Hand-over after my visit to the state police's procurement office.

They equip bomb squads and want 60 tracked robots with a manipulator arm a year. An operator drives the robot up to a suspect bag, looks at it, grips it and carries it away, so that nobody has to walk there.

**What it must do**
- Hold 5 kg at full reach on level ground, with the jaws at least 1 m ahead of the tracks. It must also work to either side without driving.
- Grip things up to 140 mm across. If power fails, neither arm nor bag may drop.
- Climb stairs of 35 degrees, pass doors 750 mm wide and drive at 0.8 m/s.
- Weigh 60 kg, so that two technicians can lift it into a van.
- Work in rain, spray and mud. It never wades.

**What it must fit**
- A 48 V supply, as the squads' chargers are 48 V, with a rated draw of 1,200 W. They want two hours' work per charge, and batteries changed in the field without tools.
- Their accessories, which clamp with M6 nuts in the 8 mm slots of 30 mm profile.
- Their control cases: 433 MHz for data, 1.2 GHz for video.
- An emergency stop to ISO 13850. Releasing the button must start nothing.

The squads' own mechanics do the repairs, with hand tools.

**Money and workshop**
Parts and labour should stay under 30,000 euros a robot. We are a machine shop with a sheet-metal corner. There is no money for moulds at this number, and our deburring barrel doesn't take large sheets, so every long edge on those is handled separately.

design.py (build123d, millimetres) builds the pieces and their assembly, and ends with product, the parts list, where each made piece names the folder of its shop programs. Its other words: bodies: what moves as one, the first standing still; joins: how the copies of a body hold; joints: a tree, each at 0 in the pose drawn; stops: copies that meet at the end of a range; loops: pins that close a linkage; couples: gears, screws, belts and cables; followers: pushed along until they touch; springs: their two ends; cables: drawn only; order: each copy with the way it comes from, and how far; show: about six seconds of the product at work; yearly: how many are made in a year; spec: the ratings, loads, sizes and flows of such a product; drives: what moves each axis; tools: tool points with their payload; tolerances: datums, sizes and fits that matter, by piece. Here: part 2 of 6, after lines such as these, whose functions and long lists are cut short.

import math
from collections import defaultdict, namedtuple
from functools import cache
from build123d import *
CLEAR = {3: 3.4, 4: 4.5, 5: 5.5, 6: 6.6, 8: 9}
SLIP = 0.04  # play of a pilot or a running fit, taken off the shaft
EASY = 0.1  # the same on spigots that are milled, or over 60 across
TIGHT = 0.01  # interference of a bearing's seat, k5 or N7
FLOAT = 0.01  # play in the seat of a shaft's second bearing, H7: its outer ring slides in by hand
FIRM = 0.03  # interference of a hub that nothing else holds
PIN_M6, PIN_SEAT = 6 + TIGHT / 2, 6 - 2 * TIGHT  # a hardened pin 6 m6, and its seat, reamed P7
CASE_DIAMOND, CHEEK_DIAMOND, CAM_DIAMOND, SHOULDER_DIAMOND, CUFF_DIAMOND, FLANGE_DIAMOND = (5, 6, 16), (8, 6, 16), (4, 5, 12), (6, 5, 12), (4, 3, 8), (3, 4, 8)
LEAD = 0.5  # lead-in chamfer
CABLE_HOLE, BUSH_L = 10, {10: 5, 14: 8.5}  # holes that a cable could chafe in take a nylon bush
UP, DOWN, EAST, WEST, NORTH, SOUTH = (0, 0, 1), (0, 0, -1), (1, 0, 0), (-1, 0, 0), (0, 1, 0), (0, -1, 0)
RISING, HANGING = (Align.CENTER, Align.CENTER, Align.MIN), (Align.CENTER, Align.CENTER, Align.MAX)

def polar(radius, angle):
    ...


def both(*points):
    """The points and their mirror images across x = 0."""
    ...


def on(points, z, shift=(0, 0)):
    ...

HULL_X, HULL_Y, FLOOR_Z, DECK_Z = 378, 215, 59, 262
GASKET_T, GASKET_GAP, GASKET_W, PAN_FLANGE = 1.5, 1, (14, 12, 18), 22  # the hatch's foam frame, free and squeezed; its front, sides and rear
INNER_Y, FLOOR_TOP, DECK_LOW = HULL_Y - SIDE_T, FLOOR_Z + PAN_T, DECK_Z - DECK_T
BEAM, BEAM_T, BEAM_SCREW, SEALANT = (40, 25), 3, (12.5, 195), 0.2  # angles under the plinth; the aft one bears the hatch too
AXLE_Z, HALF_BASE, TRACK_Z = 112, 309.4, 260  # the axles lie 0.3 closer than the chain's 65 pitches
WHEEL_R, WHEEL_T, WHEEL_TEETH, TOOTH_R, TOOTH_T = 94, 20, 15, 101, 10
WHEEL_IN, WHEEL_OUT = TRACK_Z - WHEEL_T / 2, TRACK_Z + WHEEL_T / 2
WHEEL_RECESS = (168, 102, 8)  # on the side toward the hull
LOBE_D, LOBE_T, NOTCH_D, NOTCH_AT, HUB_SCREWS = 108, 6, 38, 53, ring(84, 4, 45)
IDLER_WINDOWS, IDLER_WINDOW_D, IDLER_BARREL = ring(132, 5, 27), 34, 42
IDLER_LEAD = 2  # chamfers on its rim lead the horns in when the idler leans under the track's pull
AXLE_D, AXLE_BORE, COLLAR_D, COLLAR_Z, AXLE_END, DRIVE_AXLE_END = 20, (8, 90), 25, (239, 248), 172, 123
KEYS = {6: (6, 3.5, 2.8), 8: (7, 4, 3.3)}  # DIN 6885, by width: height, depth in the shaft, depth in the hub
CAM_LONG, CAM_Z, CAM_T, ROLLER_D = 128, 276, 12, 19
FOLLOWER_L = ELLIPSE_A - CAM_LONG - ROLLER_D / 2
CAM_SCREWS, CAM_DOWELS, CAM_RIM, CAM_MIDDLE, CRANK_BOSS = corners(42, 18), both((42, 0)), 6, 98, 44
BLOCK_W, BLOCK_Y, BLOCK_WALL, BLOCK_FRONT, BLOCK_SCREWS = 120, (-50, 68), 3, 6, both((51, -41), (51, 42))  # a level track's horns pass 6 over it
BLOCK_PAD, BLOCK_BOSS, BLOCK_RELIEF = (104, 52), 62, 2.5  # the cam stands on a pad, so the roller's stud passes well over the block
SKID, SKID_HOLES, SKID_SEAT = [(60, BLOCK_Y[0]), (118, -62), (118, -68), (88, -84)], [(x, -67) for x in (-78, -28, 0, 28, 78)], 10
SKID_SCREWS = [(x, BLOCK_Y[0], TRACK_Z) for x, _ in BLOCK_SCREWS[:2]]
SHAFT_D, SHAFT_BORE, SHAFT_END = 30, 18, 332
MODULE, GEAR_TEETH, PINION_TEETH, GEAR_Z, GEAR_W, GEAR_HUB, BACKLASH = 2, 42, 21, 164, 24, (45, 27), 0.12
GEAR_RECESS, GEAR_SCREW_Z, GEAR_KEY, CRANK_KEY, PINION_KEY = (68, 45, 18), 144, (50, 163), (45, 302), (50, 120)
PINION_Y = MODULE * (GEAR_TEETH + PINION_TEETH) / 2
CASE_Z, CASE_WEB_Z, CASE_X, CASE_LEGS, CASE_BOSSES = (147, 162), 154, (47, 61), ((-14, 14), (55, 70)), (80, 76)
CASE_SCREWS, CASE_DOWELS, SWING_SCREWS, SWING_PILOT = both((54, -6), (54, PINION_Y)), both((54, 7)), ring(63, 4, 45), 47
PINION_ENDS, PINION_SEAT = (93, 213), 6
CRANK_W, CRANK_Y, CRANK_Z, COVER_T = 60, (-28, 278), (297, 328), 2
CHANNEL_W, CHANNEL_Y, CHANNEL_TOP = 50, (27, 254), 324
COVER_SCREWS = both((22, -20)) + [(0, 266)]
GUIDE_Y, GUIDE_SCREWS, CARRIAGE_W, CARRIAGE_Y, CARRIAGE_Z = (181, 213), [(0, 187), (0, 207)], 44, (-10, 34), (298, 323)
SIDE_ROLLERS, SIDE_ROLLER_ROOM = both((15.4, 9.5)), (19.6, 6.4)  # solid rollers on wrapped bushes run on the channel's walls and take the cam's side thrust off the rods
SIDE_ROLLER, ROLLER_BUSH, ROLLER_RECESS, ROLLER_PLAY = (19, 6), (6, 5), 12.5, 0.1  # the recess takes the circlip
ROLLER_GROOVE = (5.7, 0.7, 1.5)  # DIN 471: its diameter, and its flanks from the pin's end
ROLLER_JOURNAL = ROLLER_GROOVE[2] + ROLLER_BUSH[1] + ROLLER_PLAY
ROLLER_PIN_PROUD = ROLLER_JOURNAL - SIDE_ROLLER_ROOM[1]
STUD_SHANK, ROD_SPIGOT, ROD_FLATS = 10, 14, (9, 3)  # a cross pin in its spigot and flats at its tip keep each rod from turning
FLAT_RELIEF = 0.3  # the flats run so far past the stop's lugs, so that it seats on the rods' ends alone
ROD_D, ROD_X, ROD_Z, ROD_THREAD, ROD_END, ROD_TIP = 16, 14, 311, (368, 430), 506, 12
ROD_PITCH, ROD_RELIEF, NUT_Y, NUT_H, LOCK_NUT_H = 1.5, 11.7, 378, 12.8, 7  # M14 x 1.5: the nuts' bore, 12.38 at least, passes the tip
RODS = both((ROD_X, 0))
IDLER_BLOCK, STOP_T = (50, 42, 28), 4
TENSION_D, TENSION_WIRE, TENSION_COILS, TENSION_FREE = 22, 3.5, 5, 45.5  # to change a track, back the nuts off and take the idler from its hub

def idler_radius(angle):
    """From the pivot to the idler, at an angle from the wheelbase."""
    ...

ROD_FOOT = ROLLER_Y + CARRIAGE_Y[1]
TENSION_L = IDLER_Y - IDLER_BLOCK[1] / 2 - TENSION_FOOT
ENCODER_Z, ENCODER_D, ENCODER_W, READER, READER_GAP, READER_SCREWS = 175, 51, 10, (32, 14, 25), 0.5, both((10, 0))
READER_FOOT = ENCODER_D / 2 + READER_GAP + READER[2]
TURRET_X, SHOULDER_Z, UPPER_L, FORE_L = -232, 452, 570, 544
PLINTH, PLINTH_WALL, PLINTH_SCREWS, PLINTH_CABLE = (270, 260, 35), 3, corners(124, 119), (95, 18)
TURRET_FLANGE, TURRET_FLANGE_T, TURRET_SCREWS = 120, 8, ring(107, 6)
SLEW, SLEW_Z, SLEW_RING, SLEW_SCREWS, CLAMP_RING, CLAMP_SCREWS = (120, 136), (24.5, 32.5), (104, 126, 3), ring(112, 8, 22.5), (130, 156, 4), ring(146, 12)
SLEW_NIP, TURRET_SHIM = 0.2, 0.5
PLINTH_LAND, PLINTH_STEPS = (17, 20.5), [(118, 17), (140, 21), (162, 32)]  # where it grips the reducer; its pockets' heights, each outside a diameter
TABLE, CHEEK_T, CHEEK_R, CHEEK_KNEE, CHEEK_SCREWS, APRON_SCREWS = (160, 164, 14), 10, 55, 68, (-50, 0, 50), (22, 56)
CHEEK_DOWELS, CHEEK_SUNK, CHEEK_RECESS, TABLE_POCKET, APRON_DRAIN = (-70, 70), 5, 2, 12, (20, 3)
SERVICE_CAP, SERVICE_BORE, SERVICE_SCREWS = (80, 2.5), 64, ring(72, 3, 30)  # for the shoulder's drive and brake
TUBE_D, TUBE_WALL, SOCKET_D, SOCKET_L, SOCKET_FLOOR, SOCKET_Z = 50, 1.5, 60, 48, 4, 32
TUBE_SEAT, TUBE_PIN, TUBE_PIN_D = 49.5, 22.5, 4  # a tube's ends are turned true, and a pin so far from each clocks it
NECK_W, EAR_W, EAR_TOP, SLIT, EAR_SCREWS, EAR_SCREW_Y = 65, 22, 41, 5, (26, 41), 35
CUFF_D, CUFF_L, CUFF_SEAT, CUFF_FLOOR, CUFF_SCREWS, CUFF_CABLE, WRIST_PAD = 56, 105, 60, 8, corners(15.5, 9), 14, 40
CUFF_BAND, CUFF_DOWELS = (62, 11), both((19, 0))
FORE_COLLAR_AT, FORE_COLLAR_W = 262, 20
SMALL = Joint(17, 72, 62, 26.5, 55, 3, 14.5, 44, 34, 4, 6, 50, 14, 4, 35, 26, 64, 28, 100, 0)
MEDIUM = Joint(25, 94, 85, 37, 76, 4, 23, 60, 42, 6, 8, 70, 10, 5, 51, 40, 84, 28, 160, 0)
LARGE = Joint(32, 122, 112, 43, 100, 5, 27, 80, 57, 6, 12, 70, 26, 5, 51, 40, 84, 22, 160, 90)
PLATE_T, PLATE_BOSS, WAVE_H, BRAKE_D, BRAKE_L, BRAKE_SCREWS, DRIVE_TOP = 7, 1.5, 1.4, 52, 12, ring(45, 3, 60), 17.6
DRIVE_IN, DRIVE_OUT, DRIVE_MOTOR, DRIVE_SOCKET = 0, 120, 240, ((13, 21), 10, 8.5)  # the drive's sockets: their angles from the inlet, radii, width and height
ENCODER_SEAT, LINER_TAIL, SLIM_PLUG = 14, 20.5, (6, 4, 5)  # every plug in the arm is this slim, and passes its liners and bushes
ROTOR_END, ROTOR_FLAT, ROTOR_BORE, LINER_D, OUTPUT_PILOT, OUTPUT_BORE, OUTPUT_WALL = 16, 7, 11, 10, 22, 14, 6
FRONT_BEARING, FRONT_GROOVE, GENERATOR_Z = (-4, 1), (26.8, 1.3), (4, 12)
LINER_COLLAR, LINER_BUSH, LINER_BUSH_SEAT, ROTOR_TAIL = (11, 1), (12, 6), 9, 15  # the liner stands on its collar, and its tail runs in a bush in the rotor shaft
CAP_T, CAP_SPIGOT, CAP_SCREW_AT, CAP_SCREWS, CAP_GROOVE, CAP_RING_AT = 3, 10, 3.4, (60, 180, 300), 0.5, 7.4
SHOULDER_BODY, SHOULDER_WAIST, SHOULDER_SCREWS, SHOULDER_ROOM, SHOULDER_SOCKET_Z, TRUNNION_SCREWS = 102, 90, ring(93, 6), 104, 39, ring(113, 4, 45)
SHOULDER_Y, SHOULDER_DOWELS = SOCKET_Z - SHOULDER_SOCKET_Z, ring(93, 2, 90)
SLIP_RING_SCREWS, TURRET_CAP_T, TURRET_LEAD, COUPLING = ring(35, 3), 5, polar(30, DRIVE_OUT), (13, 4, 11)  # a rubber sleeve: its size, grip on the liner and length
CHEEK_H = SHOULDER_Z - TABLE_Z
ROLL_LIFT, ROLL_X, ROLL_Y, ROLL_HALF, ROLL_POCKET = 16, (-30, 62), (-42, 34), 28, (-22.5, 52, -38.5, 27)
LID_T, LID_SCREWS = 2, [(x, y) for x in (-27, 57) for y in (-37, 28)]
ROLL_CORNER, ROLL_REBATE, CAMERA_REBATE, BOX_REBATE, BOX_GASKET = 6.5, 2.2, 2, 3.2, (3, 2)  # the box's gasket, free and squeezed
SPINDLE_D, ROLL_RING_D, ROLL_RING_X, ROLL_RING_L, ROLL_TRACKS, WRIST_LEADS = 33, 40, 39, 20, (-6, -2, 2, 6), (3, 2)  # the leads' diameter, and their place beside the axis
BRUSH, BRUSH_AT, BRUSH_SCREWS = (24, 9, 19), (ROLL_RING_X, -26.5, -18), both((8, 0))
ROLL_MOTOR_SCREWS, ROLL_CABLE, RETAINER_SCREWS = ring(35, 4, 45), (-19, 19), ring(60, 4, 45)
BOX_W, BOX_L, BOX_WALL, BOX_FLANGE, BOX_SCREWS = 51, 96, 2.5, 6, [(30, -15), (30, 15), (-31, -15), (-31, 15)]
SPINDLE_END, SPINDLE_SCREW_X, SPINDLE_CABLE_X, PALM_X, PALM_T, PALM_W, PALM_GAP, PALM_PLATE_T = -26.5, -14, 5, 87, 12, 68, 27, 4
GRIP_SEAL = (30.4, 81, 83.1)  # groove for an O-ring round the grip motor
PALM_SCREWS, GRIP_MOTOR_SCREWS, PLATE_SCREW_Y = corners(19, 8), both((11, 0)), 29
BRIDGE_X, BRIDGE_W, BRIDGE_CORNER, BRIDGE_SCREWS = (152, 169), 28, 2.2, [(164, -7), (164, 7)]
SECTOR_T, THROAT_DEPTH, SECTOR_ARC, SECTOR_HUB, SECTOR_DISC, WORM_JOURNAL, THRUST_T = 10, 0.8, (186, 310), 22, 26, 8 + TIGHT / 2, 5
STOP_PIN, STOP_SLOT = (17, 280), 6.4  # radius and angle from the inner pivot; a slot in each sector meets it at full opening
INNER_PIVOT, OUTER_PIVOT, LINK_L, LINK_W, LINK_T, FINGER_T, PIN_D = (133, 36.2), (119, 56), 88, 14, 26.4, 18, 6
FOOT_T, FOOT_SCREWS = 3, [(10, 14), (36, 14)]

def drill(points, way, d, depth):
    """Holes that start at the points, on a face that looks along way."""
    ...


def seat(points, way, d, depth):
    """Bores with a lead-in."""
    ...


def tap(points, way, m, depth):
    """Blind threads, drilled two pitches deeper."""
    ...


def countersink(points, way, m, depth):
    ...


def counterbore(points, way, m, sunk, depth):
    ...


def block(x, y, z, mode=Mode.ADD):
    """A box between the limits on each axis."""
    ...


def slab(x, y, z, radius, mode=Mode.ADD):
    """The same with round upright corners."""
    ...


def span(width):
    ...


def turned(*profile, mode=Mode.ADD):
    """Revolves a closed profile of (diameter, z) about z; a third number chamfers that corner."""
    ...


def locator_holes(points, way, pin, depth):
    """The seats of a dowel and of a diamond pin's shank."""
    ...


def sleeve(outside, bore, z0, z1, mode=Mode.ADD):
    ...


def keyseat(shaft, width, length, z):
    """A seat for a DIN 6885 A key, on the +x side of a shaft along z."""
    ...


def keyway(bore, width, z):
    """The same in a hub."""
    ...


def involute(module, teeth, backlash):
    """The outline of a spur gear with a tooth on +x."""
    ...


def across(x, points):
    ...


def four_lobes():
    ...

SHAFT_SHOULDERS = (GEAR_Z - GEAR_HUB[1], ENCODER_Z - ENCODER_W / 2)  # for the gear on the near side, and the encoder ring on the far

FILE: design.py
@cache
def make_cross_shaft():
    seat_d, end_d = SHAFT_D - FLOAT, SHAFT_D - SLIP  # g6: the cam blocks' bearings slide on by hand
    groove = [(end_d, CRANK_Z[1]), (28.6, CRANK_Z[1]), (28.6, CRANK_Z[1] + 1.6), (end_d, CRANK_Z[1] + 1.6)]  # DIN 471
    end = [(SHAFT_D, CAM_Z - 16), (seat_d, CAM_Z - 14), (seat_d, CAM_Z), (end_d, CAM_Z + 2), *groove, (end_d, SHAFT_END, LEAD), (SHAFT_BORE, SHAFT_END, LEAD)]
    near, far = ([(SHAFT_D + 2, z), (SHAFT_D, z), *end] for z in SHAFT_SHOULDERS)
    with BuildPart() as shaft:
        turned(*near, *[(d, -z, *rest) for d, z, *rest in reversed(far)])
        for key in (CRANK_KEY, (CRANK_KEY[0], -CRANK_KEY[1]), GEAR_KEY):
            keyseat(SHAFT_D, 8, *key)
    return shaft.part


@cache
def make_reader_bracket():
    with BuildPart() as bracket:  # of the deck beams' angle, on the threads that take the swing case on the near side
        block((0, BEAM[0]), span(2 * CASE_X[1]), (0, BEAM[1]))
        block((BEAM_T, BEAM[0]), span(2 * CASE_X[1]), (BEAM_T, BEAM[1]), Mode.SUBTRACT)
        drill([(0, x, y - READER_FOOT) for x, y in CASE_SCREWS[2:]], WEST, CLEAR[6], BEAM_T)  # their play sets the air gap, on a feeler
        drill([(INNER_Y - ENCODER_Z, x, 0) for x, _ in READER_SCREWS], DOWN, CLEAR[4], BEAM_T)
    return bracket.part


def gear_hub():
    """The hub's outline; it runs in a bearing 6909."""
    (hub, long), race = GEAR_HUB, -13
    return [(hub - 0.4, -long), (hub - 0.4, race - 1), (hub + TIGHT, race), (hub + TIGHT, -1), (hub + 6, -1), (hub + 6, 0)]


@cache
def make_swing_gear():
    hub, long = GEAR_HUB
    with BuildPart() as gear:
        extrude(involute(MODULE, GEAR_TEETH, BACKLASH), GEAR_W)
        turned((0, -long), *gear_hub(), (0, 0))
        sleeve(*GEAR_RECESS[:2], GEAR_W - GEAR_RECESS[2], GEAR_W, Mode.SUBTRACT)
        seat([(0, 0, GEAR_W)], UP, SHAFT_D, GEAR_W + long)
        keyway(SHAFT_D, 8, (-long, GEAR_W))
        drill([(0, hub / 2, GEAR_SCREW_Z - GEAR_Z)], NORTH, 6, hub / 2)
    return gear.part


PINION_TEETH_Z = (GEAR_Z - 1, GEAR_Z + GEAR_W + 1)


PINION_JOURNALS = [(25 + TIGHT, CASE_Z[1] - 12, CASE_Z[1]), (17 + TIGHT, PINION_ENDS[1] - 10, PINION_ENDS[1])]


def pinion_shaft(middle, stock=0):
    """A tail for the gearmotor's hollow shaft, the seat of a bearing 6005, the teeth's blank, and the seat of a bearing 6003; stock is left on the seats for grinding."""
    (low, high), (start, stop), tail = PINION_ENDS, PINION_TEETH_Z, AXLE_D - SLIP / 2
    (inner, foot, collar), (outer, neck, _) = PINION_JOURNALS
    return [(0, low), (tail - 1, low), (tail, low + LEAD), (tail, foot - LEAD), (24, foot - LEAD), (inner + stock, foot + stock / 2), (inner + stock, collar), (30, collar), (30, start),
            (middle, start), (middle, stop), (22, stop), (22, neck), (outer + stock, neck), (outer + stock, high - LEAD - stock / 2), (16, high), (0, high)]


@cache
def make_swing_pinion():
    with BuildPart() as pinion:
        turned(*pinion_shaft(32))
        extrude(Pos(0, 0, PINION_TEETH_Z[0]) * involute(MODULE, PINION_TEETH, BACKLASH), GEAR_W + 2)
        keyseat(AXLE_D, 6, *PINION_KEY)
    return pinion.part


@cache
def make_swing_case():
    (low, high), centres = CASE_Z, [(0, 0), (0, PINION_Y)]
    with BuildPart() as case:
        with BuildSketch(Plane.XY.offset(low)):
            for at, d in zip(centres, CASE_BOSSES):
                with Locations(at):
                    Circle(d / 2)
            offset(amount=9)
            offset(amount=-9)
        extrude(amount=CASE_WEB_Z - low)
        with BuildSketch(Plane.XY.offset(CASE_WEB_Z)) as web:
            with Locations((0, CASE_LEGS[0][0])):
                Rectangle(2 * CASE_X[1], CASE_LEGS[1][1] - CASE_LEGS[0][0], align=(Align.CENTER, Align.MIN))
            for at, d in zip(centres, CASE_BOSSES):
                with Locations(at):
                    Circle(d / 2)
            fillet([v for v in web.vertices() if abs(v.X) < CASE_X[0]], 8.5)
        extrude(amount=high - CASE_WEB_Z)
        for y in CASE_LEGS:
            for side in (1, -1):
                block([side * x for x in CASE_X], y, (high, INNER_Y))
        seat([(0, 0, high)], UP, 68 - TIGHT, 11)  # bearing 6909
        drill([(0, 0, high)], UP, 62, high - low)
        seat([(0, PINION_Y, high)], UP, SWING_PILOT - TIGHT, high - low)  # bearing 6005, and the gearhead's pilot
        countersink(on(SWING_SCREWS, high, centres[1]), UP, 5, high - low)
        drill(on(CASE_SCREWS, INNER_Y), UP, CLEAR[6], INNER_Y - CASE_WEB_Z)
        drill(on(CASE_DOWELS, INNER_Y), UP, 6, 9)
    return case.part


@cache
def make_cam_block():
    floor = CAM_Z - BLOCK_FRONT
    with BuildPart() as housing:
        slab(span(BLOCK_W), BLOCK_Y, (HULL_Y, CAM_Z - BLOCK_RELIEF), 4)
        with BuildSketch(Plane.XY.offset(CAM_Z)) as pad:
            RectangleRounded(*BLOCK_PAD, 4)
            Circle(BLOCK_BOSS / 2)
            fillet([v for v in pad.vertices() if 1 < abs(v.X) < BLOCK_BOSS / 2 - 1], 10.5)
        extrude(amount=-BLOCK_RELIEF)
        with BuildSketch(Plane.XY.offset(HULL_Y)) as pocket:
            with Locations((0, sum(BLOCK_Y) / 2)):
                Rectangle(BLOCK_W - 2 * BLOCK_WALL, BLOCK_Y[1] - BLOCK_Y[0] - 2 * BLOCK_WALL)
            with Locations(*BLOCK_SCREWS):
                Circle(7, mode=Mode.SUBTRACT)
            with Locations(*[(math.copysign(BLOCK_W / 2, x), BLOCK_Y[0] if y < 0 else y) for x, y in BLOCK_SCREWS]):
                Rectangle(18, 14, mode=Mode.SUBTRACT)
            offset(amount=-8.5)
            offset(amount=8.5)
        extrude(amount=floor - HULL_Y, mode=Mode.SUBTRACT)
        sleeve(BLOCK_BOSS, 50, CAM_Z - 16, floor)
        drill([(0, 0, CAM_Z)], UP, 50, 16)
        seat([(0, 0, CAM_Z)], UP, 55 - TIGHT, 13)  # bearing 6006
        tap(on(BLOCK_SCREWS, HULL_Y), DOWN, 5, 14)
        tap(SKID_SCREWS, SOUTH, 5, 11.5)
        drill(on(CAM_SCREWS, CAM_Z), UP, CLEAR[5], BLOCK_FRONT)
        locator_holes(on(CAM_DOWELS, CAM_Z), UP, CAM_DIAMOND, BLOCK_FRONT)
    return housing.part


@cache
def make_skid():
    foot = SKID[-1][1]
    with BuildPart() as skid:
        with BuildSketch(Plane.XY.offset(WHEEL_IN)) as outline:
            Polygon(*reversed(SKID), *[(-x, y) for x, y in SKID], align=None)
            fillet(outline.vertices().group_by(Axis.Y)[0], 40)
        extrude(amount=WHEEL_T)
        drill(on(SKID_HOLES, WHEEL_OUT), UP, 18, WHEEL_T)
        counterbore([(x, foot, z) for x, _, z in SKID_SCREWS], SOUTH, 5, BLOCK_Y[0] - SKID_SEAT - foot, BLOCK_Y[0] - foot)
    return skid.part


def cam_edge(angle):
    """Where the roller touches the cam when the crank stands at this angle."""
    before, here, after = (Vector(*polar(idler_radius(a) - FOLLOWER_L, a)) for a in (angle - 0.01, angle, angle + 0.01))
    return here + (after - before).normalized().rotate(Axis.Z, 90) * (ROLLER_D / 2)


@cache
def make_cam():
    with BuildPart() as cam:
        with BuildSketch() as outline:
            with BuildLine():
                for angle in range(0, 360, 10):
                    ThreePointArc(*[cam_edge(angle + step) for step in (0, 5, 10)])
            make_face()
        extrude(amount=CAM_T)
        drill([(0, 0, 0)], DOWN, CRANK_BOSS + 2, CAM_T)
        drill([(0, 0, 0)], DOWN, 48, 0.5)  # clears the bearing's inner ring
        with BuildSketch() as pockets:
            add(outline.sketch)
            offset(amount=-CAM_RIM)
            Rectangle(CAM_MIDDLE, CAM_LONG, mode=Mode.SUBTRACT)
            offset(amount=-8.5)
            offset(amount=8.5)
        extrude(amount=CAM_T - 2, mode=Mode.SUBTRACT)
        tap(on(CAM_SCREWS, 0), DOWN, 5, 7.5)
        drill(on(CAM_DOWELS, 0), DOWN, 5, 7)
    return cam.part


def rod_bores(y):
    return [(x, y, ROD_Z) for x, _ in RODS]


@cache
def make_crank():
    inner, outer = CRANK_Z
    with BuildPart() as crank:
        slab(span(CRANK_W), CRANK_Y, CRANK_Z, 2)
        slab(span(CHANNEL_W), CHANNEL_Y, (inner, CHANNEL_TOP), 5.5, Mode.SUBTRACT)
        turned((0, CAM_Z), (38, CAM_Z), (38, CAM_Z + 1.5), (CRANK_BOSS, CAM_Z + 1.5), (CRANK_BOSS, inner), (0, inner))  # faced until the circlip just goes in
        seat([(0, 0, CAM_Z)], DOWN, SHAFT_D, outer - CAM_Z)
        block(span(8), (-SHAFT_D / 2 - KEYS[8][2], 0), (CAM_Z, outer), Mode.SUBTRACT)
        seat(rod_bores(CRANK_Y[1]), NORTH, 18, CRANK_Y[1] - CHANNEL_Y[1] + 5)
        countersink(on(GUIDE_SCREWS, outer), UP, 4, outer - CHANNEL_TOP)
        tap(on(COVER_SCREWS, inner), DOWN, 3, 8)
    return crank.part


@cache
def make_crank_cover():
    with BuildPart() as cover:
        slab(span(CRANK_W), CRANK_Y, (0, COVER_T), 2)
        drill([(0, 0, 0)], DOWN, CRANK_BOSS + 2, COVER_T)
        with BuildSketch():
            with Locations((0, (CHANNEL_Y[0] - CARRIAGE_Y[0] + GUIDE_Y[0] - CARRIAGE_Y[1]) / 2)):
                SlotCenterToCenter(GUIDE_Y[0] - CARRIAGE_Y[1] - CHANNEL_Y[0] + CARRIAGE_Y[0], 18, rotation=90)
        extrude(amount=COVER_T, mode=Mode.SUBTRACT)
        countersink(on(COVER_SCREWS, 0), DOWN, 3, COVER_T)
    return cover.part


@cache
def make_rod_guide():
    with BuildPart() as guide:
        slab(span(CHANNEL_W - 0.4), GUIDE_Y, (CRANK_Z[0] + 0.5, CHANNEL_TOP), 1)
        seat(rod_bores(GUIDE_Y[1]), NORTH, 18, GUIDE_Y[1] - GUIDE_Y[0])
        tap(on(GUIDE_SCREWS, CHANNEL_TOP), UP, 4, 9.5)
    return guide.part


ROD_PINS = both((ROD_X, CARRIAGE_Y[1] - ROD_SPIGOT / 2))


@cache
def make_carriage():
    face, (low, high) = CAM_Z + CAM_T + 0.5, CARRIAGE_Z
    with BuildPart() as carriage:
        slab(span(CARRIAGE_W), CARRIAGE_Y, CARRIAGE_Z, 2.5)
        for z, way in ((low, DOWN), (high, UP)):
            drill(on(SIDE_ROLLERS, z), way, *SIDE_ROLLER_ROOM)
        with Locations((0, 0, face)):
            Cylinder(8, low - face, align=RISING)
        tap([(0, 0, face)], DOWN, 8, 22)  # its first STUD_SHANK is reamed 8 H7, for the plain shank of the roller's stud
        seat(rod_bores(CARRIAGE_Y[1]), NORTH, ROD_TIP, ROD_SPIGOT + 0.5)
        drill(on(SIDE_ROLLERS, high), UP, PIN_SEAT, high - low)
        drill(on(ROD_PINS, high), UP, 4, high - low)
    return carriage.part


@cache
def make_roller_pin():
    long, journal, (groove, near, far) = CARRIAGE_Z[1] - CARRIAGE_Z[0] + 2 * ROLLER_PIN_PROUD, ROLLER_BUSH[0] - SLIP, ROLLER_GROOVE
    end = [(0, 0), (journal, 0, 0.1), (journal, near), (groove, near), (groove, far), (journal, far), (journal, ROLLER_JOURNAL), (PIN_M6, ROLLER_JOURNAL + LEAD)]
    with BuildPart() as pin:  # pressed into the carriage against a stop, until both ends stand out alike
        turned(*end, *[(d, long - z, *edge) for d, z, *edge in reversed(end)])
    return pin.part


@cache
def make_side_roller():
    (outside, wide), bore, hub = SIDE_ROLLER, ROLLER_BUSH[0] + 2, ROLLER_BUSH[1]
    with BuildPart() as roller:  # the bush's seat is H7
        turned((bore, 0, 0.3), (outside, 0, 0.3), (outside, wide, 0.3), (ROLLER_RECESS, wide), (ROLLER_RECESS, hub), (bore, hub))
    return roller.part


@cache
def make_slide_rod():
    rod, tip = ROD_D - SLIP, ROD_TIP - SLIP
    start, stop, end = (y - ROD_FOOT for y in (*ROD_THREAD, ROD_END))
    with BuildPart() as shaft:
        turned((0, -ROD_SPIGOT), (tip, -ROD_SPIGOT, LEAD), (tip, 0), (rod, 0, LEAD), (rod, start - 4, LEAD), (ROD_RELIEF, start - 4), (ROD_RELIEF, start), (14, start),
               (14, stop, LEAD), (tip, stop), (tip, end, LEAD), (0, end))
        tap([(0, 0, end)], UP, 6, 14)
        drill([(ROD_TIP / 2, 0, -ROD_SPIGOT / 2)], EAST, 4, ROD_TIP)
        for side in (1, -1):
            block((side * ROD_FLATS[0] / 2, side * ROD_TIP), span(ROD_TIP), (end - ROD_FLATS[1] - FLAT_RELIEF, end), Mode.SUBTRACT)
    return shaft.part


@cache
def make_idler_block():
    wide, long, thick = IDLER_BLOCK
    with BuildPart() as slider:
        slab(span(wide), span(long), (CRANK_Z[0], CRANK_Z[0] + thick), 2)
        drill(rod_bores(long / 2), NORTH, 12.5, long)
        for way in (NORTH, SOUTH):  # each bush stands on a shoulder, as the inner ones stop the block on the rods
            seat(rod_bores(way[1] * long / 2), way, 14, 15)
        tap([(0, 0, CRANK_Z[0])], DOWN, 10, 19)
    return slider.part


@cache
def make_rod_stop():
    with BuildPart() as stop:
        with BuildSketch():
            SlotCenterToCenter(2 * ROD_X, 20)
        extrude(amount=STOP_T)
        extrude(stop.faces().sort_by(Axis.Z)[0], ROD_FLATS[1])
        block(span(CRANK_W), span(ROD_FLATS[0] + SLIP), (-ROD_FLATS[1], 0), Mode.SUBTRACT)  # takes the rods' flats
        drill(on(RODS, STOP_T), UP, CLEAR[6], STOP_T)
    return stop.part


IDLER_BEARINGS = (TRACK_Z - 9, TRACK_Z)  # two 6002, side by side
STUB_COLLAR, IDLER_GROOVE = 283, (33.7, IDLER_BEARINGS[0] - 1.3, IDLER_BEARINGS[0])  # DIN 472


@cache
def make_stub_axle():
    low, high, face = IDLER_BEARINGS[0], IDLER_BEARINGS[1] + 9, CRANK_Z[0]
    with BuildPart() as stub:
        turned((0, low - 4), (15 - SLIP, low - 4, LEAD), (15 - SLIP, low - 1.1), (14.3, low - 1.1), (14.3, low), (15 - SLIP, low), (15 + TIGHT, low + 1), (15 + TIGHT, high), (19, high), (19, STUB_COLLAR),  # DIN 471 groove
               (24, STUB_COLLAR, LEAD), (24, face, LEAD), (8, face), (8, face + 3), (10, face + 3), (10, face + 16, 1), (0, face + 16))
        for side in (1, -1):  # spanner flats
            block(span(24), (side * 10.5, side * 13), (STUB_COLLAR, face), Mode.SUBTRACT)
    return stub.part


@cache
def make_idler_hub():
    low, barrel = IDLER_BEARINGS[0] - 4, IDLER_BARREL - 0.2
    with BuildPart() as hub:
        extrude(Pos(0, 0, WHEEL_OUT) * four_lobes(), LOBE_T)
        with Locations((0, 0, low)):
            Cylinder(barrel / 2, WHEEL_OUT - low, align=RISING)
        seat([(0, 0, low)], DOWN, 32 - TIGHT, 22)  # two bearings 6002
        sleeve(IDLER_GROOVE[0], 27, *IDLER_GROOVE[1:], Mode.SUBTRACT)
        drill([(0, 0, low)], DOWN, 27, WHEEL_OUT + LOBE_T - low)
        drill(on(HUB_SCREWS, WHEEL_OUT), DOWN, 5, LOBE_T)
    return hub.part


@cache
def make_idler():
    with BuildPart() as idler:
        Cylinder(WHEEL_R, WHEEL_T)
        chamfer(idler.edges().filter_by(GeomType.CIRCLE), IDLER_LEAD)
        seat([(0, 0, -WHEEL_T / 2)], DOWN, IDLER_BARREL, WHEEL_T)
        sleeve(*WHEEL_RECESS[:2], -WHEEL_T / 2, WHEEL_RECESS[2] - WHEEL_T / 2, Mode.SUBTRACT)
        drill(on(IDLER_WINDOWS, -WHEEL_T / 2), DOWN, IDLER_WINDOW_D, WHEEL_T)
        countersink(on(HUB_SCREWS, -WHEEL_T / 2), DOWN, 5, WHEEL_T)
    return idler.part


@cache
def make_tension_spring():
    with BuildPart() as spring:
        sleeve(TENSION_D, TENSION_D - 2 * TENSION_WIRE, 0, TENSION_L)
    return spring.part


# ---- Arm joints
FRONT_GROOVE_Z = (FRONT_BEARING[0] - FRONT_GROOVE[1], FRONT_BEARING[0])


def motor_room(j):
    """Seats for the front bearing, the stator and the bearing plate; the reducer's pilot and threads."""
    turned((0, 0), (j.flange + 0.4 - SLIP, 0), (j.flange + 0.4 - SLIP, 2, LEAD), (0, 2))
    drill([(0, 0, 2)], UP, 23, 4)
    drill([(0, 0, j.end)], DOWN, j.stator - 3, -7 - j.end)
    seat([(0, 0, -7)], DOWN, 26 - TIGHT, FRONT_BEARING[1] + 7)  # bearing 6803
    sleeve(FRONT_GROOVE[0], 23, *FRONT_GROOVE_Z, Mode.SUBTRACT)
    seat([(0, 0, j.end)], DOWN, j.room, j.plate_z - j.end)
    seat([(0, 0, j.plate_z)], DOWN, j.stator + 0.05, j.stack_top - j.plate_z)
    tap(on(j.screws, 0), UP, j.screw, 2 * j.screw + 0.5)
    tap(on(j.plate_screws, j.plate_z), DOWN, 3, 6)


def cap_screws(drum, z):
    """Where the set screws that hold a cap enter a drum, and the way that each looks."""
    return [((*polar(drum / 2, angle), z), (*polar(1, angle), 0)) for angle in CAP_SCREWS]


def cap_threads(j, z):
    for point, way in cap_screws(j.drum, z):
        drill([point], way, 3, (j.drum - j.room) / 2 + 1)


def neck(drum, z0, z1, reach, low, high):
    # A square neck on +x blends into the drum, as a mill can't run the round socket into it
    with BuildSketch(Plane.XY.offset(z0)) as outline:
        Circle(drum / 2)
        with Locations((reach / 2, (low + high) / 2)):
            Rectangle(reach, high - low)
        fillet([v for v in outline.vertices() if 0 < v.X < reach - 1], 10)
    extrude(outline.sketch, z1 - z0)


def clamp_section(outside, side):
    with BuildSketch() as section:
        Circle(outside / 2)
        with Locations((side * EAR_TOP / 2, 0)):
            Rectangle(EAR_TOP, EAR_W)
        fillet([v for v in section.vertices() if 0 < side * v.X < EAR_TOP - 1 and abs(v.Y) > 1], 6.5)
    return section.sketch


def ear_screws(drum, z, side):
    return [(drum / 2 + x, side * EAR_SCREW_Y, z + EAR_W / 2) for x in EAR_SCREWS]


def tube_screw(drum, z, d):
    """The dog-point screw that clocks a tube, on the socket's outer side, at this diameter."""
    return drum / 2 + SOCKET_FLOOR + TUBE_PIN, 0, z + math.copysign(d / 2, z)


def socket_drum(drum, z0, z1, z, side):
    """A drum with a slit tube socket along +x; the clamp's ear lies on that side."""
    root = drum / 2 + 1
    mouth = root + SOCKET_L
    neck(drum, z0, z1, root, *span(NECK_W))
    neck(drum, z - EAR_W / 2, z + EAR_W / 2, root, *sorted((side * EAR_TOP, -side * NECK_W / 2)))
    extrude(Plane.YZ.offset(root) * Pos(0, z) * clamp_section(SOCKET_D, side), SOCKET_L, dir=EAST)
    seat([(mouth, 0, z)], EAST, TUBE_SEAT, mouth - drum / 2 - SOCKET_FLOOR)
    drill([tube_screw(drum, z, SOCKET_D)], (0, 0, -side), 6, SOCKET_D / 2)
    with BuildSketch(Plane((0, 0, z), EAST, (0, side, 0))) as slit:
        with Locations((mouth, 0)):
            SlotOverall(2 * (SOCKET_L - 8), SLIT)
    extrude(slit.sketch, EAR_TOP, mode=Mode.SUBTRACT)
    drill(ear_screws(drum, z, side), UP, CLEAR[5], EAR_W / 2)
    drill(ear_screws(drum, z, side), UP, 5, EAR_W)

@cache
def make_turret_housing():
    j = MEDIUM
    with BuildPart() as housing:
        turned((0, j.end), (j.drum, j.end, LEAD), (j.drum, j.end + 8), (j.drum - 4, j.end + 12), (j.drum - 4, -TURRET_FLANGE_T), (TURRET_FLANGE, -TURRET_FLANGE_T, LEAD), (TURRET_FLANGE, 0, LEAD), (0, 0))
        motor_room(j)
        cap_threads(j, j.end + CAP_SCREW_AT)
        drill(on(TURRET_SCREWS, 0), UP, CLEAR[5], TURRET_FLANGE_T)
    return housing.part


@cache
def make_shoulder_housing():
    j = LARGE
    with BuildPart() as housing:
        turned((0, j.end), (SHOULDER_BODY - EASY, j.end, LEAD), (SHOULDER_BODY - EASY, j.end + 15), (SHOULDER_WAIST, j.end + 29), (SHOULDER_WAIST, -16), (j.drum, -16, 1), (j.drum, 0, LEAD), (0, 0))
        motor_room(j)
        tap(on(SHOULDER_SCREWS, j.end), DOWN, 5, 13.5)
        locator_holes(on(SHOULDER_DOWELS, j.end), DOWN, SHOULDER_DIAMOND, 7)
        drill([(0, SHOULDER_BODY / 2, j.cable_z)], NORTH, CABLE_HOLE, 12)
    return housing.part


@cache
def make_elbow_housing():
    j = MEDIUM
    with BuildPart() as housing:
        socket_drum(j.drum, j.end, 0, -SOCKET_Z, 1)
        motor_room(j)
        cap_threads(j, j.end + CAP_SCREW_AT)
        drill([(j.drum / 2 + SOCKET_FLOOR, 0, j.cable_z)], EAST, CABLE_HOLE, 12)
    return housing.part


def cuff_screws(x, holes=CUFF_SCREWS):
    return [(x, y, z - SOCKET_Z) for y, z in holes]


@cache
def make_wrist_housing():
    j = SMALL
    with BuildPart() as housing:
        with Locations((0, 0, j.end)):
            Cylinder(j.drum / 2, j.length - 1 - j.end, align=RISING)
        neck(j.drum, -SOCKET_Z - CUFF_D / 2, CUFF_D / 2 - SOCKET_Z, WRIST_PAD, *span(CUFF_D))
        drill([(0, 0, j.length)], UP, j.reducer + 2, j.length)
        motor_room(j)
        cap_threads(j, j.end + CAP_SCREW_AT)
        tap(cuff_screws(WRIST_PAD), EAST, 4, 7.5)
        locator_holes(cuff_screws(WRIST_PAD, CUFF_DOWELS), EAST, CUFF_DIAMOND, 5)
        drill([(WRIST_PAD, 0, -SOCKET_Z - CUFF_CABLE)], EAST, CABLE_HOLE, 12)
    return housing.part


def output_pilot(z):
    """It hangs from this face into the reducer's output."""
    return (0, z), (OUTPUT_PILOT - SLIP, z), (OUTPUT_PILOT - SLIP, z - 2.5, 0.4), (0, z - 2.5)


def output_drum(j, socket_z, room):
    """The half of a drum that turns with the reducer's output and carries the next tube."""
    top, floor = socket_z + SOCKET_D / 2 + 2, j.length + OUTPUT_WALL
    socket_drum(j.drum, 1, top, socket_z, -1)
    drill([(0, 0, 1)], DOWN, j.reducer + 2, j.length - 1)
    turned(*output_pilot(j.length))
    seat([(0, 0, top)], UP, room, top - floor)
    drill([(0, 0, floor)], UP, OUTPUT_BORE, OUTPUT_WALL + 2.5)
    drill(on(j.flange_screws, floor), UP, CLEAR[j.flange_screw], OUTPUT_WALL)
    drill(on([j.flange_dowel], floor), UP, 3, OUTPUT_WALL)
    drill([(j.drum / 2 + SOCKET_FLOOR, 0, floor + 6)], EAST, CABLE_HOLE, (j.drum - room) / 2 + SOCKET_FLOOR + 2)
    return top


SHOULDER_TOP, ELBOW_TOP = (z + SOCKET_D / 2 + 2 for z in (SHOULDER_SOCKET_Z, SOCKET_Z))


@cache
def make_shoulder_drum():
    with BuildPart() as drum:
        top = output_drum(LARGE, SHOULDER_SOCKET_Z, SHOULDER_ROOM)
        tap(on(TRUNNION_SCREWS, top), UP, 4, 8.5)
    return drum.part


@cache
def make_elbow_drum():
    with BuildPart() as drum:
        top = output_drum(MEDIUM, SOCKET_Z, MEDIUM.room)
        cap_threads(MEDIUM, top - CAP_SCREW_AT)
    return drum.part


def rotor_shaft(j):
    """Wave generator and encoder ring are pressed on, and can be drawn off; the brake's disc slides."""
    front, slide, seat_d, journal, land = ROTOR_END + FIRM, ROTOR_END - SLIP, ENCODER_SEAT + FIRM, 17 + TIGHT, j.rotor - 0.03
    step, tail, collar, nose = j.brake_z - 12.5, j.brake_z - ROTOR_TAIL, FRONT_BEARING[0], (GENERATOR_Z[0] - LEAD, GENERATOR_Z[1])
    with BuildPart() as shaft:
        turned((ROTOR_BORE, nose[1]), (front, nose[1], LEAD), (front, nose[0]), (journal, nose[0], 0.2), (journal, collar), (20, collar), (20, j.stack_top + 2), (j.rotor + 3, j.stack_top + 2),
               (j.rotor + 3, j.stack_top), (land, j.stack_top), (land, j.stack_end, LEAD), (20, j.stack_end), (20, j.plate_z), (journal, j.plate_z), (journal, j.brake_z, 0.3), (slide, j.brake_z),
               (slide, step, LEAD), (seat_d, step), (seat_d, tail, 0.3), (LINER_BUSH[0], tail, 0.3), (LINER_BUSH[0], tail + LINER_BUSH_SEAT), (ROTOR_BORE, tail + LINER_BUSH_SEAT))
        for z in (nose, (step, j.brake_z)):  # flats for the wave generator and the brake disc
            block((ROTOR_FLAT, 10), span(ROTOR_END), z, Mode.SUBTRACT)
    return shaft.part


@cache
def make_small_rotor_shaft():
    return rotor_shaft(SMALL)


@cache
def make_medium_rotor_shaft():
    return rotor_shaft(MEDIUM)


@cache
def make_large_rotor_shaft():
    return rotor_shaft(LARGE)


@cache
def make_generator_spacer():
    with BuildPart() as spacer:
        sleeve(19.6, 17 + EASY, FRONT_BEARING[1], GENERATOR_Z[0])
    return spacer.part


def bearing_plate(j):
    """The rear bearing slides in it, against a wave washer."""
    bore, floor, back = 26 + TIGHT, -5 - WAVE_H, -PLATE_T - PLATE_BOSS
    with BuildPart() as plate:
        turned((bore, 0, LEAD), (j.room - EASY, 0, LEAD), (j.room - EASY, -PLATE_T, LEAD), (30, -PLATE_T), (30, back), (21, back), (21, floor), (bore, floor))
        countersink(on(j.plate_screws, -PLATE_T), DOWN, 3, PLATE_T)
        drill(on(BRAKE_SCREWS, 0), UP, 3, PLATE_T)
        slab((j.stator / 2 - 9, j.room), span(DRIVE_SOCKET[1]), (-PLATE_T, 0), 3.5, Mode.SUBTRACT)  # way for the motor's leads
    return plate.part


@cache
def make_small_bearing_plate():
    return bearing_plate(SMALL)


@cache
def make_large_bearing_plate():
    return bearing_plate(MEDIUM)


def cap(j, thick, floor, sealed=True):
    """The set screws sit in the first groove; the second, inboard of their holes, takes a 1.5 O-ring."""
    spigot, hollow = j.room - EASY, j.room - 5.5
    grooves = [(spigot - 2 * CAP_GROOVE, CAP_SCREW_AT, 3.2), (j.room - 2.3, CAP_RING_AT, 2.1)][:1 + sealed]
    steps = [p for d, z, wide in grooves for p in ((spigot, z - wide / 2), (d, z - wide / 2), (d, z + wide / 2), (spigot, z + wide / 2))]
    turned((0, -thick), (j.drum, -thick, 1), (j.drum, 0), (spigot, 0), *steps, (spigot, CAP_SPIGOT, LEAD), (hollow, CAP_SPIGOT), (hollow, floor - thick), (0, floor - thick))


@cache
def make_elbow_cap():
    with BuildPart() as lid:
        cap(MEDIUM, CAP_T, 2)
    return lid.part


@cache
def make_wrist_cap():
    with BuildPart() as lid:
        cap(SMALL, CAP_T, 2)
    return lid.part


@cache
def make_turret_cap():
    with BuildPart() as lid:
        cap(MEDIUM, TURRET_CAP_T, TURRET_CAP_T, sealed=False)
        drill([(0, 0, 0)], UP, COUPLING[0] + 1, TURRET_CAP_T)
        drill(on([TURRET_LEAD], 0), UP, CABLE_HOLE, TURRET_CAP_T)
        drill(on(SLIP_RING_SCREWS, 0), UP, 3, TURRET_CAP_T)
    return lid.part


SERVICE_RING_AT = 2.5


@cache
def make_shoulder_cap():
    (flange, thick), spigot, groove, hollow = SERVICE_CAP, SERVICE_BORE - EASY, SERVICE_BORE - 2.3, SERVICE_BORE - 5.5
    low, high = (SERVICE_RING_AT + edge for edge in span(2.1))
    with BuildPart() as lid:
        turned((0, -thick), (flange, -thick), (flange, 0), (spigot, 0), (spigot, low), (groove, low), (groove, high), (spigot, high), (spigot, 5, LEAD), (hollow, 5),
               (hollow, 1.5 - thick), (0, 1.5 - thick))
        countersink(on(SERVICE_SCREWS, -thick), DOWN, 3, thick)
    return lid.part


def liner_span(j, turret=False):
    """The cable tube brings the output's angle back to its encoder ring behind the drive, and in the turret on to the slip ring."""
    return j.brake_z - LINER_TAIL - turret * COUPLING[1], j.length - 3


def liner(j, turret=False):
    tail, head = liner_span(j, turret)
    with BuildPart() as tube:
        sleeve(LINER_D, LINER_D - 2, tail, head)
        sleeve(LINER_COLLAR[0], LINER_D - 2, head, head + LINER_COLLAR[1])
    return tube.part


@cache
def make_turret_liner():
    return liner(MEDIUM, True)


@cache
def make_shoulder_liner():
    return liner(LARGE)


@cache
def make_elbow_liner():
    return liner(MEDIUM)


@cache
def make_wrist_liner():
    return liner(SMALL)


# ---- Pedestal and tubes
@cache
def make_plinth():
    (long, wide, high), land = PLINTH, SLEW_Z[1] - SLEW_NIP
    with BuildPart() as plinth:
        slab(span(long), span(wide), (0, high), 6)
        for inside, deep in PLINTH_STEPS:
            with BuildSketch() as pockets:
                Rectangle(long - 2 * PLINTH_WALL, wide - 2 * PLINTH_WALL)
                Circle(inside / 2, mode=Mode.SUBTRACT)
                for x, y in PLINTH_SCREWS[:2]:
                    Rectangle(2 * long, 4, rotation=math.degrees(math.atan2(y, x)), mode=Mode.SUBTRACT)
                fillet(pockets.vertices(), 11)
            extrude(amount=deep, mode=Mode.SUBTRACT)
        drill([(0, 0, high)], UP, CLAMP_RING[1] + 1, high - land)
        seat([(0, 0, land)], UP, SLEW[1] + EASY / 2, land - SLEW_Z[0])  # G7, cut in one set-up with the reducer's seat
        drill([(0, 0, high)], UP, CLAMP_RING[0] + 1, high - PLINTH_LAND[1])
        drill([(0, 0, 0)], DOWN, MEDIUM.drum + 2, PLINTH_LAND[0])
        seat([(0, 0, PLINTH_LAND[0])], DOWN, MEDIUM.reducer + 0.05, high)
        tap(on(CLAMP_SCREWS, land), UP, 4, 8.5)
        tap(on(TURRET_SCREWS, 0), DOWN, 5, 13.5)
        tap(on(PLINTH_SCREWS, 0), DOWN, 6, 14)
        drill([(long / 2, 0, PLINTH_CABLE[1])], EAST, 12, PLINTH_WALL)
    return plinth.part


@cache
def make_slew_ring():
    (bore, flange, thick), (low, high), top = SLEW_RING, SLEW_Z, MEDIUM.length - SLEW_NIP
    with BuildPart() as hub:
        turned((bore, low - thick), (flange, low - thick, LEAD), (flange, low), (SLEW[0] + TIGHT, low), (SLEW[0] + TIGHT, high), (SLEW[0] - EASY, high + 1), (SLEW[0] - EASY, top, LEAD), (bore, top))
        tap(on(SLEW_SCREWS, top), UP, 4, 11.5)
    return hub.part


@cache
def make_clamp_ring():
    bore, outside, thick = CLAMP_RING
    with BuildPart() as clamp:
        sleeve(outside, bore, 0, thick)
        countersink(on(CLAMP_SCREWS, thick), UP, 4, thick)
    return clamp.part


@cache
def make_turntable():
    long, wide, thick = TABLE
    with BuildPart() as table:
        slab(span(long), span(wide), (0, thick), 1)
        turned(*output_pilot(0))
        sleeve(SLEW_RING[1], SLEW[0] + 0.3, SLEW_Z[1] - MEDIUM.length, 0)  # clamps the bearing's inner ring
        with BuildSketch() as pockets:
            Rectangle(long - 6, wide - 52)
            Circle(CLAMP_RING[0] / 2, mode=Mode.SUBTRACT)
            fillet(pockets.vertices(), 5.5)
        extrude(amount=TABLE_POCKET, mode=Mode.SUBTRACT)
        sleeve(SLEW_RING[0] - 4, MEDIUM.flange + 2, 0, TABLE_POCKET, Mode.SUBTRACT)
        sleeve(MEDIUM.flange + 2, OUTPUT_PILOT - SLIP, 0, TURRET_SHIM, Mode.SUBTRACT)
        for side in (1, -1):
            tap([(x, side * wide / 2, thick / 2) for x in CHEEK_SCREWS], (0, side, 0), 6, 13)
            locator_holes([(x, side * wide / 2, thick / 2) for x in CHEEK_DOWELS], (0, side, 0), CHEEK_DIAMOND, 9)
        drill([(0, 0, thick)], UP, OUTPUT_BORE, thick + 2.5)
        drill(on([MEDIUM.flange_dowel], 0), DOWN, 3, 5)
        for holes, m in ((MEDIUM.flange_screws, MEDIUM.flange_screw), (SLEW_SCREWS, 4)):
            counterbore(on(holes, thick), UP, m, thick - OUTPUT_WALL, thick)
    return table.part


@cache
def make_turret_shim():
    j = MEDIUM
    with BuildPart() as shim:
        sleeve(j.flange, OUTPUT_PILOT + 0.5, 0, TURRET_SHIM)
        drill(on(j.flange_screws, 0), DOWN, CLEAR[j.flange_screw], TURRET_SHIM)
        drill(on([j.flange_dowel], 0), DOWN, CLEAR[4], TURRET_SHIM)
    return shim.part


CHEEK_HOLES, CHEEK_PINS = ([(x, TABLE[2] / 2 - CHEEK_H) for x in row] for row in (CHEEK_SCREWS, CHEEK_DOWELS))


def cheek():
    """A side of the pedestal, round the shoulder's axis; z = 0 is its inner face."""
    half, knee = TABLE[0] / 2, CHEEK_KNEE - CHEEK_H
    touch = math.degrees(math.atan2(knee, half) + math.acos(CHEEK_R / math.hypot(half, knee)))
    right, left = polar(CHEEK_R, touch), polar(CHEEK_R, 180 - touch)
    with BuildSketch() as outline:
        with BuildLine():
            Polyline(left, (-half, knee), (-half, -CHEEK_H), (half, -CHEEK_H), (half, knee), right)
            ThreePointArc(right, (0, CHEEK_R), left)
        make_face()
    extrude(outline.sketch, CHEEK_T)
    slab(span(TABLE[0] - 32), (TABLE[2] + 4 - CHEEK_H, -CHEEK_R - 4), (0, CHEEK_T - 3), 10, Mode.SUBTRACT)
    counterbore(on(CHEEK_HOLES, CHEEK_T), UP, 6, CHEEK_SUNK, CHEEK_T)
    drill(on(CHEEK_PINS, CHEEK_T), UP, 6, CHEEK_T)
    for side in (1, -1):
        tap([(side * half, y - CHEEK_H, CHEEK_T / 2) for y in APRON_SCREWS], (side, 0, 0), 3, 7)


@cache
def make_motor_cheek():
    with BuildPart() as plate:
        cheek()
        seat([(0, 0, 0)], DOWN, SHOULDER_BODY, CHEEK_RECESS)
        drill([(0, 0, CHEEK_T)], UP, SERVICE_CAP[0] + 0.4, SERVICE_CAP[1])
        seat([(0, 0, CHEEK_T - SERVICE_CAP[1])], UP, SERVICE_BORE, CHEEK_T)
        counterbore(on(SHOULDER_SCREWS, CHEEK_T), UP, 5, CHEEK_SUNK - 1, CHEEK_T)
        drill(on(SHOULDER_DOWELS, CHEEK_T), UP, 5, CHEEK_T)
        drill(on(SERVICE_SCREWS, CHEEK_T), UP, 3, CHEEK_T)
    return plate.part


@cache
def make_bearing_cheek():
    with BuildPart() as plate:
        cheek()
        sleeve(2 * CHEEK_R - 16, 50, 0, CHEEK_T - 3, Mode.SUBTRACT)
        seat([(0, 0, 0)], DOWN, 37 + FLOAT, 7)  # bearing 6805
        drill([(0, 0, 0)], DOWN, 33, 8)
    return plate.part


APRON_HOLES = both(*[((TABLE[1] + CHEEK_T) / 2, y) for y in APRON_SCREWS])


@cache
def make_apron():
    with BuildPart() as apron:
        slab(span(TABLE[1] + 2 * CHEEK_T), (0, CHEEK_KNEE), (0, LID_T), 2)
        drill(on(APRON_HOLES, LID_T), UP, CLEAR[3], LID_T)
        with BuildSketch():  # rain runs off the turntable here
            with Locations(*both((TABLE[1] / 2 - APRON_DRAIN[0] / 2, TABLE[2] + 1))):
                SlotOverall(*APRON_DRAIN)
        extrude(amount=LID_T, mode=Mode.SUBTRACT)
    return apron.part


TRUNNION_T, TRUNNION_SHOULDER = 5, TABLE[1] / 2 - SHOULDER_Y - SHOULDER_TOP


@cache
def make_trunnion():
    pilot, end = SHOULDER_ROOM - EASY, TRUNNION_SHOULDER + 7
    with BuildPart() as trunnion:
        turned((0, 1), (pilot - 8, 1), (pilot - 8, -3), (pilot, -3, LEAD), (pilot, 0), (LARGE.drum + 2, 0), (LARGE.drum + 2, TRUNNION_T, 1), (29, TRUNNION_T), (29, TRUNNION_SHOULDER),
               (25 + TIGHT, TRUNNION_SHOULDER), (25 + TIGHT, end, LEAD), (0, end))
        countersink(on(TRUNNION_SCREWS, TRUNNION_T), UP, 4, TRUNNION_T)
    return trunnion.part


UPPER_TUBE = (LARGE.drum / 2 + SOCKET_FLOOR, UPPER_L - MEDIUM.drum / 2 - SOCKET_FLOOR)
FORE_TUBE = (MEDIUM.drum / 2 + SOCKET_FLOOR, FORE_L - WRIST_PAD - CUFF_L + CUFF_SEAT)


SOCKET_SEAT = SOCKET_L + 1 - SOCKET_FLOOR


def arm_tube(ends, far_seat, far_side):
    """The pin hole at its root lies on -x, the other on far_side."""
    (start, stop), fit, bore = ends, TUBE_SEAT - SLIP, TUBE_D - 2 * TUBE_WALL
    near, far = start + SOCKET_SEAT + 1, stop - far_seat - 1
    with BuildPart() as tube:
        turned((bore, start), (fit, start, LEAD), (fit, near), (TUBE_D, near), (TUBE_D, far), (fit, far), (fit, stop, LEAD), (bore, stop))
        for z, side in ((start + TUBE_PIN, -1), (stop - TUBE_PIN, far_side)):
            drill([(side * TUBE_D / 2, 0, z)], (side, 0, 0), TUBE_PIN_D, 5)
    return tube.part


@cache
def make_upper_tube():
    return arm_tube(UPPER_TUBE, SOCKET_SEAT, -1)


@cache
def make_fore_tube():
    return arm_tube(FORE_TUBE, CUFF_SEAT, 1)


@cache
def make_cuff():
    ribs = [p for z in range(14, CUFF_L - 8, 8) for p in ((CUFF_D, z), (CUFF_D - 2.4, z), (CUFF_D - 2.4, z + 3), (CUFF_D, z + 3))]
    (band, wide), bore, step = CUFF_BAND, TUBE_SEAT + 0.1, CUFF_L - CUFF_SEAT
    with BuildPart() as cuff:
        turned((0, 0), (band, 0, LEAD), (band, wide, 1), (CUFF_D, wide), *ribs, (CUFF_D, CUFF_L, 1), (bore, CUFF_L, LEAD), (bore, step), (TUBE_D - 2 * TUBE_WALL, step), (TUBE_D - 2 * TUBE_WALL, CUFF_FLOOR - 2), (0, CUFF_FLOOR - 2))
        drill(on(CUFF_SCREWS, 0), DOWN, CLEAR[4], CUFF_FLOOR - 2)
        drill(on(CUFF_DOWELS, 0), DOWN, 3, CUFF_FLOOR - 2)
        drill([(0, -CUFF_CABLE, 0)], DOWN, CABLE_HOLE, CUFF_FLOOR - 2)
        drill([(0, CUFF_D / 2, step + TUBE_PIN)], NORTH, TUBE_PIN_D, 6)
    return cuff.part


@cache
def make_fore_collar():
    with BuildPart() as collar:  # takes a tool or a further camera
        extrude(clamp_section(SOCKET_D - 2, 1), FORE_COLLAR_W / 2, both=True)
        seat([(0, 0, FORE_COLLAR_W / 2)], UP, TUBE_D + 0.2, FORE_COLLAR_W)
        block((0, EAR_TOP), span(SLIT), span(FORE_COLLAR_W), Mode.SUBTRACT)
        drill([(EAR_SCREW_Y, EAR_W / 2, 0)], NORTH, CLEAR[5], EAR_W / 2)
        drill([(EAR_SCREW_Y, EAR_W / 2, 0)], NORTH, 5, EAR_W)
    return collar.part


# ---- Wrist roll, camera and gripper
def roll_pocket(margin, z, mode=Mode.SUBTRACT):
    """The roll housing's pocket, so much wider all round."""
    x0, x1, y0, y1 = ROLL_POCKET
    slab((x0 - margin, x1 + margin), (y0 - margin, y1 + margin), z, ROLL_CORNER + margin, mode)


@cache
def make_roll_housing():
    x0, x1, y0, y1 = ROLL_POCKET
    floor, step_x, step_y = OUTPUT_WALL - ROLL_HALF, BRUSH_AT[0] - BRUSH[0] / 2 - 3, BRUSH_AT[1] + BRUSH[1] / 2 + 1
    with BuildPart() as housing:
        slab(ROLL_X, ROLL_Y, span(2 * ROLL_HALF), 2)
        roll_pocket(ROLL_REBATE, (ROLL_HALF - GASKET_GAP, ROLL_HALF))
        roll_pocket(0, (BRUSH_AT[2], ROLL_HALF))
        with BuildSketch(Plane.XY.offset(floor)) as deep:  # a step is left in one corner for the brushes
            Polygon((x0, y0), (step_x, y0), (step_x, step_y), (x1, step_y), (x1, y1), (x0, y1), align=None)
            fillet(deep.vertices(), ROLL_CORNER)
        extrude(amount=BRUSH_AT[2] - floor, mode=Mode.SUBTRACT)
        tap(on(BRUSH_SCREWS, BRUSH_AT[2], BRUSH_AT), UP, 3, 7)
        with Locations((0, -ROLL_LIFT, -ROLL_HALF)):
            pilot = Cylinder((OUTPUT_PILOT - SLIP) / 2, 2.5, align=HANGING)
        chamfer(pilot.edges().sort_by(Axis.Z)[0], 0.4)
        drill(on([SMALL.flange_dowel], -ROLL_HALF, (0, -ROLL_LIFT)), DOWN, 3, OUTPUT_WALL)
        drill([(0, -ROLL_LIFT, floor)], UP, OUTPUT_BORE, OUTPUT_WALL + 2.5)
        countersink(on(SMALL.flange_screws, floor, (0, -ROLL_LIFT)), UP, 4, OUTPUT_WALL)  # flush, under the leads that turn with the spindle
        tap(on(LID_SCREWS, ROLL_HALF), UP, 3, 7)
        seat([(ROLL_X[1], 0, 0)], EAST, 47 - TIGHT, 7)  # bearing 6807
        drill([(ROLL_X[1], 0, 0)], EAST, ROLL_RING_D + 0.5, ROLL_X[1] - x1)  # the slip ring passes it
        tap(across(ROLL_X[1], RETAINER_SCREWS), EAST, 3, 7)
        seat([(x0, 0, 0)], EAST, 27 + FLOAT, x0 - SPINDLE_END)  # bearing 6704
        seat([(ROLL_X[0], 0, 0)], WEST, 25, x0 - ROLL_X[0])
        drill(across(ROLL_X[0], ROLL_MOTOR_SCREWS), WEST, CLEAR[3], x0 - ROLL_X[0])
        drill(across(ROLL_X[0], [ROLL_CABLE]), WEST, CABLE_HOLE, x0 - ROLL_X[0] + 2)
        tap(across(ROLL_X[0], BOX_SCREWS[:2]), WEST, 3, 7.5)
        drill(across(ROLL_X[0], BOX_SCREWS[2:]), WEST, 3, x0 - ROLL_X[0] + 1)
        drill([(x, ROLL_Y[1], z) for x, z in FOOT_SCREWS], NORTH, 4, ROLL_Y[1] - y1)
    return housing.part


@cache
def make_roll_lid():
    with BuildPart() as lid:
        slab((ROLL_X[0] - 1, ROLL_X[1] + LID_T), ROLL_Y, (0, LID_T), 2)
        drill(on(LID_SCREWS, LID_T), UP, CLEAR[3], LID_T)
    return lid.part


@cache
def make_roll_gasket():
    with BuildPart() as gasket:
        roll_pocket(ROLL_REBATE - 2 * EASY, (0, GASKET_T), Mode.ADD)
        roll_pocket(-ROLL_REBATE, (0, GASKET_T))
    return gasket.part


@cache
def make_roll_retainer():
    with BuildPart() as plate:  # holds the front bearing, and so the gripper, against a pull
        slab(span(2 * ROLL_HALF), span(2 * ROLL_HALF), (0, LID_T), 4)
        drill([(0, 0, 0)], DOWN, 43, LID_T)
        countersink(on(RETAINER_SCREWS, LID_T), UP, 3, LID_T)
    return plate.part


def box_room(margin, high, mode=Mode.SUBTRACT):
    """The motor box's inside, so much wider all round."""
    side = span(BOX_W - 2 * (BOX_WALL - margin))
    slab(side, side, (0, high), 1 + margin, mode)


@cache
def make_box_gasket():
    with BuildPart() as gasket:
        box_room(BOX_REBATE - 2 * EASY, BOX_GASKET[0], Mode.ADD)
        box_room(0, BOX_GASKET[0])
    return gasket.part


@cache
def make_motor_box():
    with BuildPart() as box:
        slab(span(BOX_W), span(BOX_W), (0, BOX_L), 3)
        slab((-ROLL_Y[1] - 1, ROLL_Y[1]), span(2 * ROLL_HALF - 1), (0, BOX_FLANGE), 3)
        box_room(0, BOX_L - BOX_WALL)
        box_room(BOX_REBATE, BOX_GASKET[1])
        drill(on(BOX_SCREWS, BOX_FLANGE), UP, CLEAR[3], BOX_FLANGE)
        drill([(0, 0, BOX_L)], UP, 12.3, BOX_WALL)
    return box.part


SNAP_GROOVE = (33.9, ROLL_X[1] - 8.6, ROLL_X[1] - 7)


@cache
def make_spindle():
    """It runs in a bearing 6704 at its tail and a bearing 6807, which a snap ring holds against its shoulder."""
    # A collar, the shield, keeps spray off the front bearing
    face, shield, flange, back, (groove, low, high) = ROLL_X[1], ROLL_X[1] + LID_T + 1, PALM_X - 6, ROLL_POCKET[0], SNAP_GROOVE
    with BuildPart() as spindle:
        turned((12, SPINDLE_END, LEAD), (20 + TIGHT, SPINDLE_END, LEAD), (20 + TIGHT, back), (22, back), (22, back + 0.5), (28, back + 0.5, LEAD), (28, -6), (SPINDLE_D, -6, LEAD), (SPINDLE_D, low - 4),
               (35 - SLIP, low - 3), (35 - SLIP, low), (groove, low), (groove, high), (35 - SLIP, high), (35 + TIGHT, high + 1), (35 + TIGHT, face), (38, face), (38, shield), (52, shield, LEAD), (52, shield + 3, LEAD), (38, shield + 3), (38, flange),
               (52, flange, LEAD), (52, PALM_X, LEAD), (29, PALM_X, LEAD), (29, -2), (12, -2))
        sleeve(GRIP_SEAL[0], 28, *GRIP_SEAL[1:], Mode.SUBTRACT)
        drill(on(PALM_SCREWS, PALM_X), UP, 4, PALM_X - flange)
        block((0, 7.8), span(4), (SPINDLE_END, -2), Mode.SUBTRACT)  # DIN 6885 keyway
        drill([(14, 0, SPINDLE_SCREW_X)], EAST, 5, 9)
        drill([(17.5, 0, SPINDLE_CABLE_X)], EAST, CABLE_HOLE, 5)
    return spindle.part


@cache
def make_palm():
    with BuildPart() as palm:
        slab(span(PALM_W), span(PALM_GAP), (0, PALM_T), 1)
        seat([(0, 0, PALM_T)], UP, 14 - TIGHT, THRUST_T - 1)  # thrust bearing F6-14, for the push of opening
        seat([(0, 0, 0)], DOWN, 14, 3.5)
        drill([(0, 0, 0)], DOWN, 8, PALM_T)
        counterbore(on(PALM_SCREWS, PALM_T), UP, 4, 6, PALM_T)
        countersink(on(GRIP_MOTOR_SCREWS, PALM_T), UP, 3, PALM_T)
        drill([(side * PLATE_SCREW_Y, PALM_GAP / 2, PALM_T / 2) for side in (1, -1)], NORTH, 5, PALM_GAP)
    return palm.part


PIVOTS = [(x, side * y) for x, y in (INNER_PIVOT, OUTER_PIVOT) for side in (1, -1)]
PLATE_SCREWS = [(PALM_X + PALM_T / 2, side * PLATE_SCREW_Y) for side in (1, -1)]
STOP_PINS = [(x, side * y) for x, y, _ in on([polar(*STOP_PIN)], 0, INNER_PIVOT) for side in (1, -1)]


@cache
def make_palm_plate():
    half = [(PALM_X, PALM_W / 2 + 3), (OUTER_PIVOT[0] - 6, OUTER_PIVOT[1] + 9), (OUTER_PIVOT[0] + 6, OUTER_PIVOT[1] + 9), (INNER_PIVOT[0] + 10, INNER_PIVOT[1] + 4), (BRIDGE_X[1] + 1, BRIDGE_W / 2)]
    with BuildPart() as plate:
        with BuildSketch() as outline:
            Polygon(*[(x, -y) for x, y in half], *reversed(half), align=None)
            fillet(outline.vertices(), 4)
        extrude(amount=PALM_PLATE_T)
        drill(on(PIVOTS, 0), DOWN, PIN_D, PALM_PLATE_T)
        drill(on(STOP_PINS, 0), DOWN, PIN_SEAT, PALM_PLATE_T)
        drill(on(PLATE_SCREWS, 0), DOWN, CLEAR[5], PALM_PLATE_T)
        drill(on(BRIDGE_SCREWS, 0), DOWN, CLEAR[4], PALM_PLATE_T)
    return plate.part
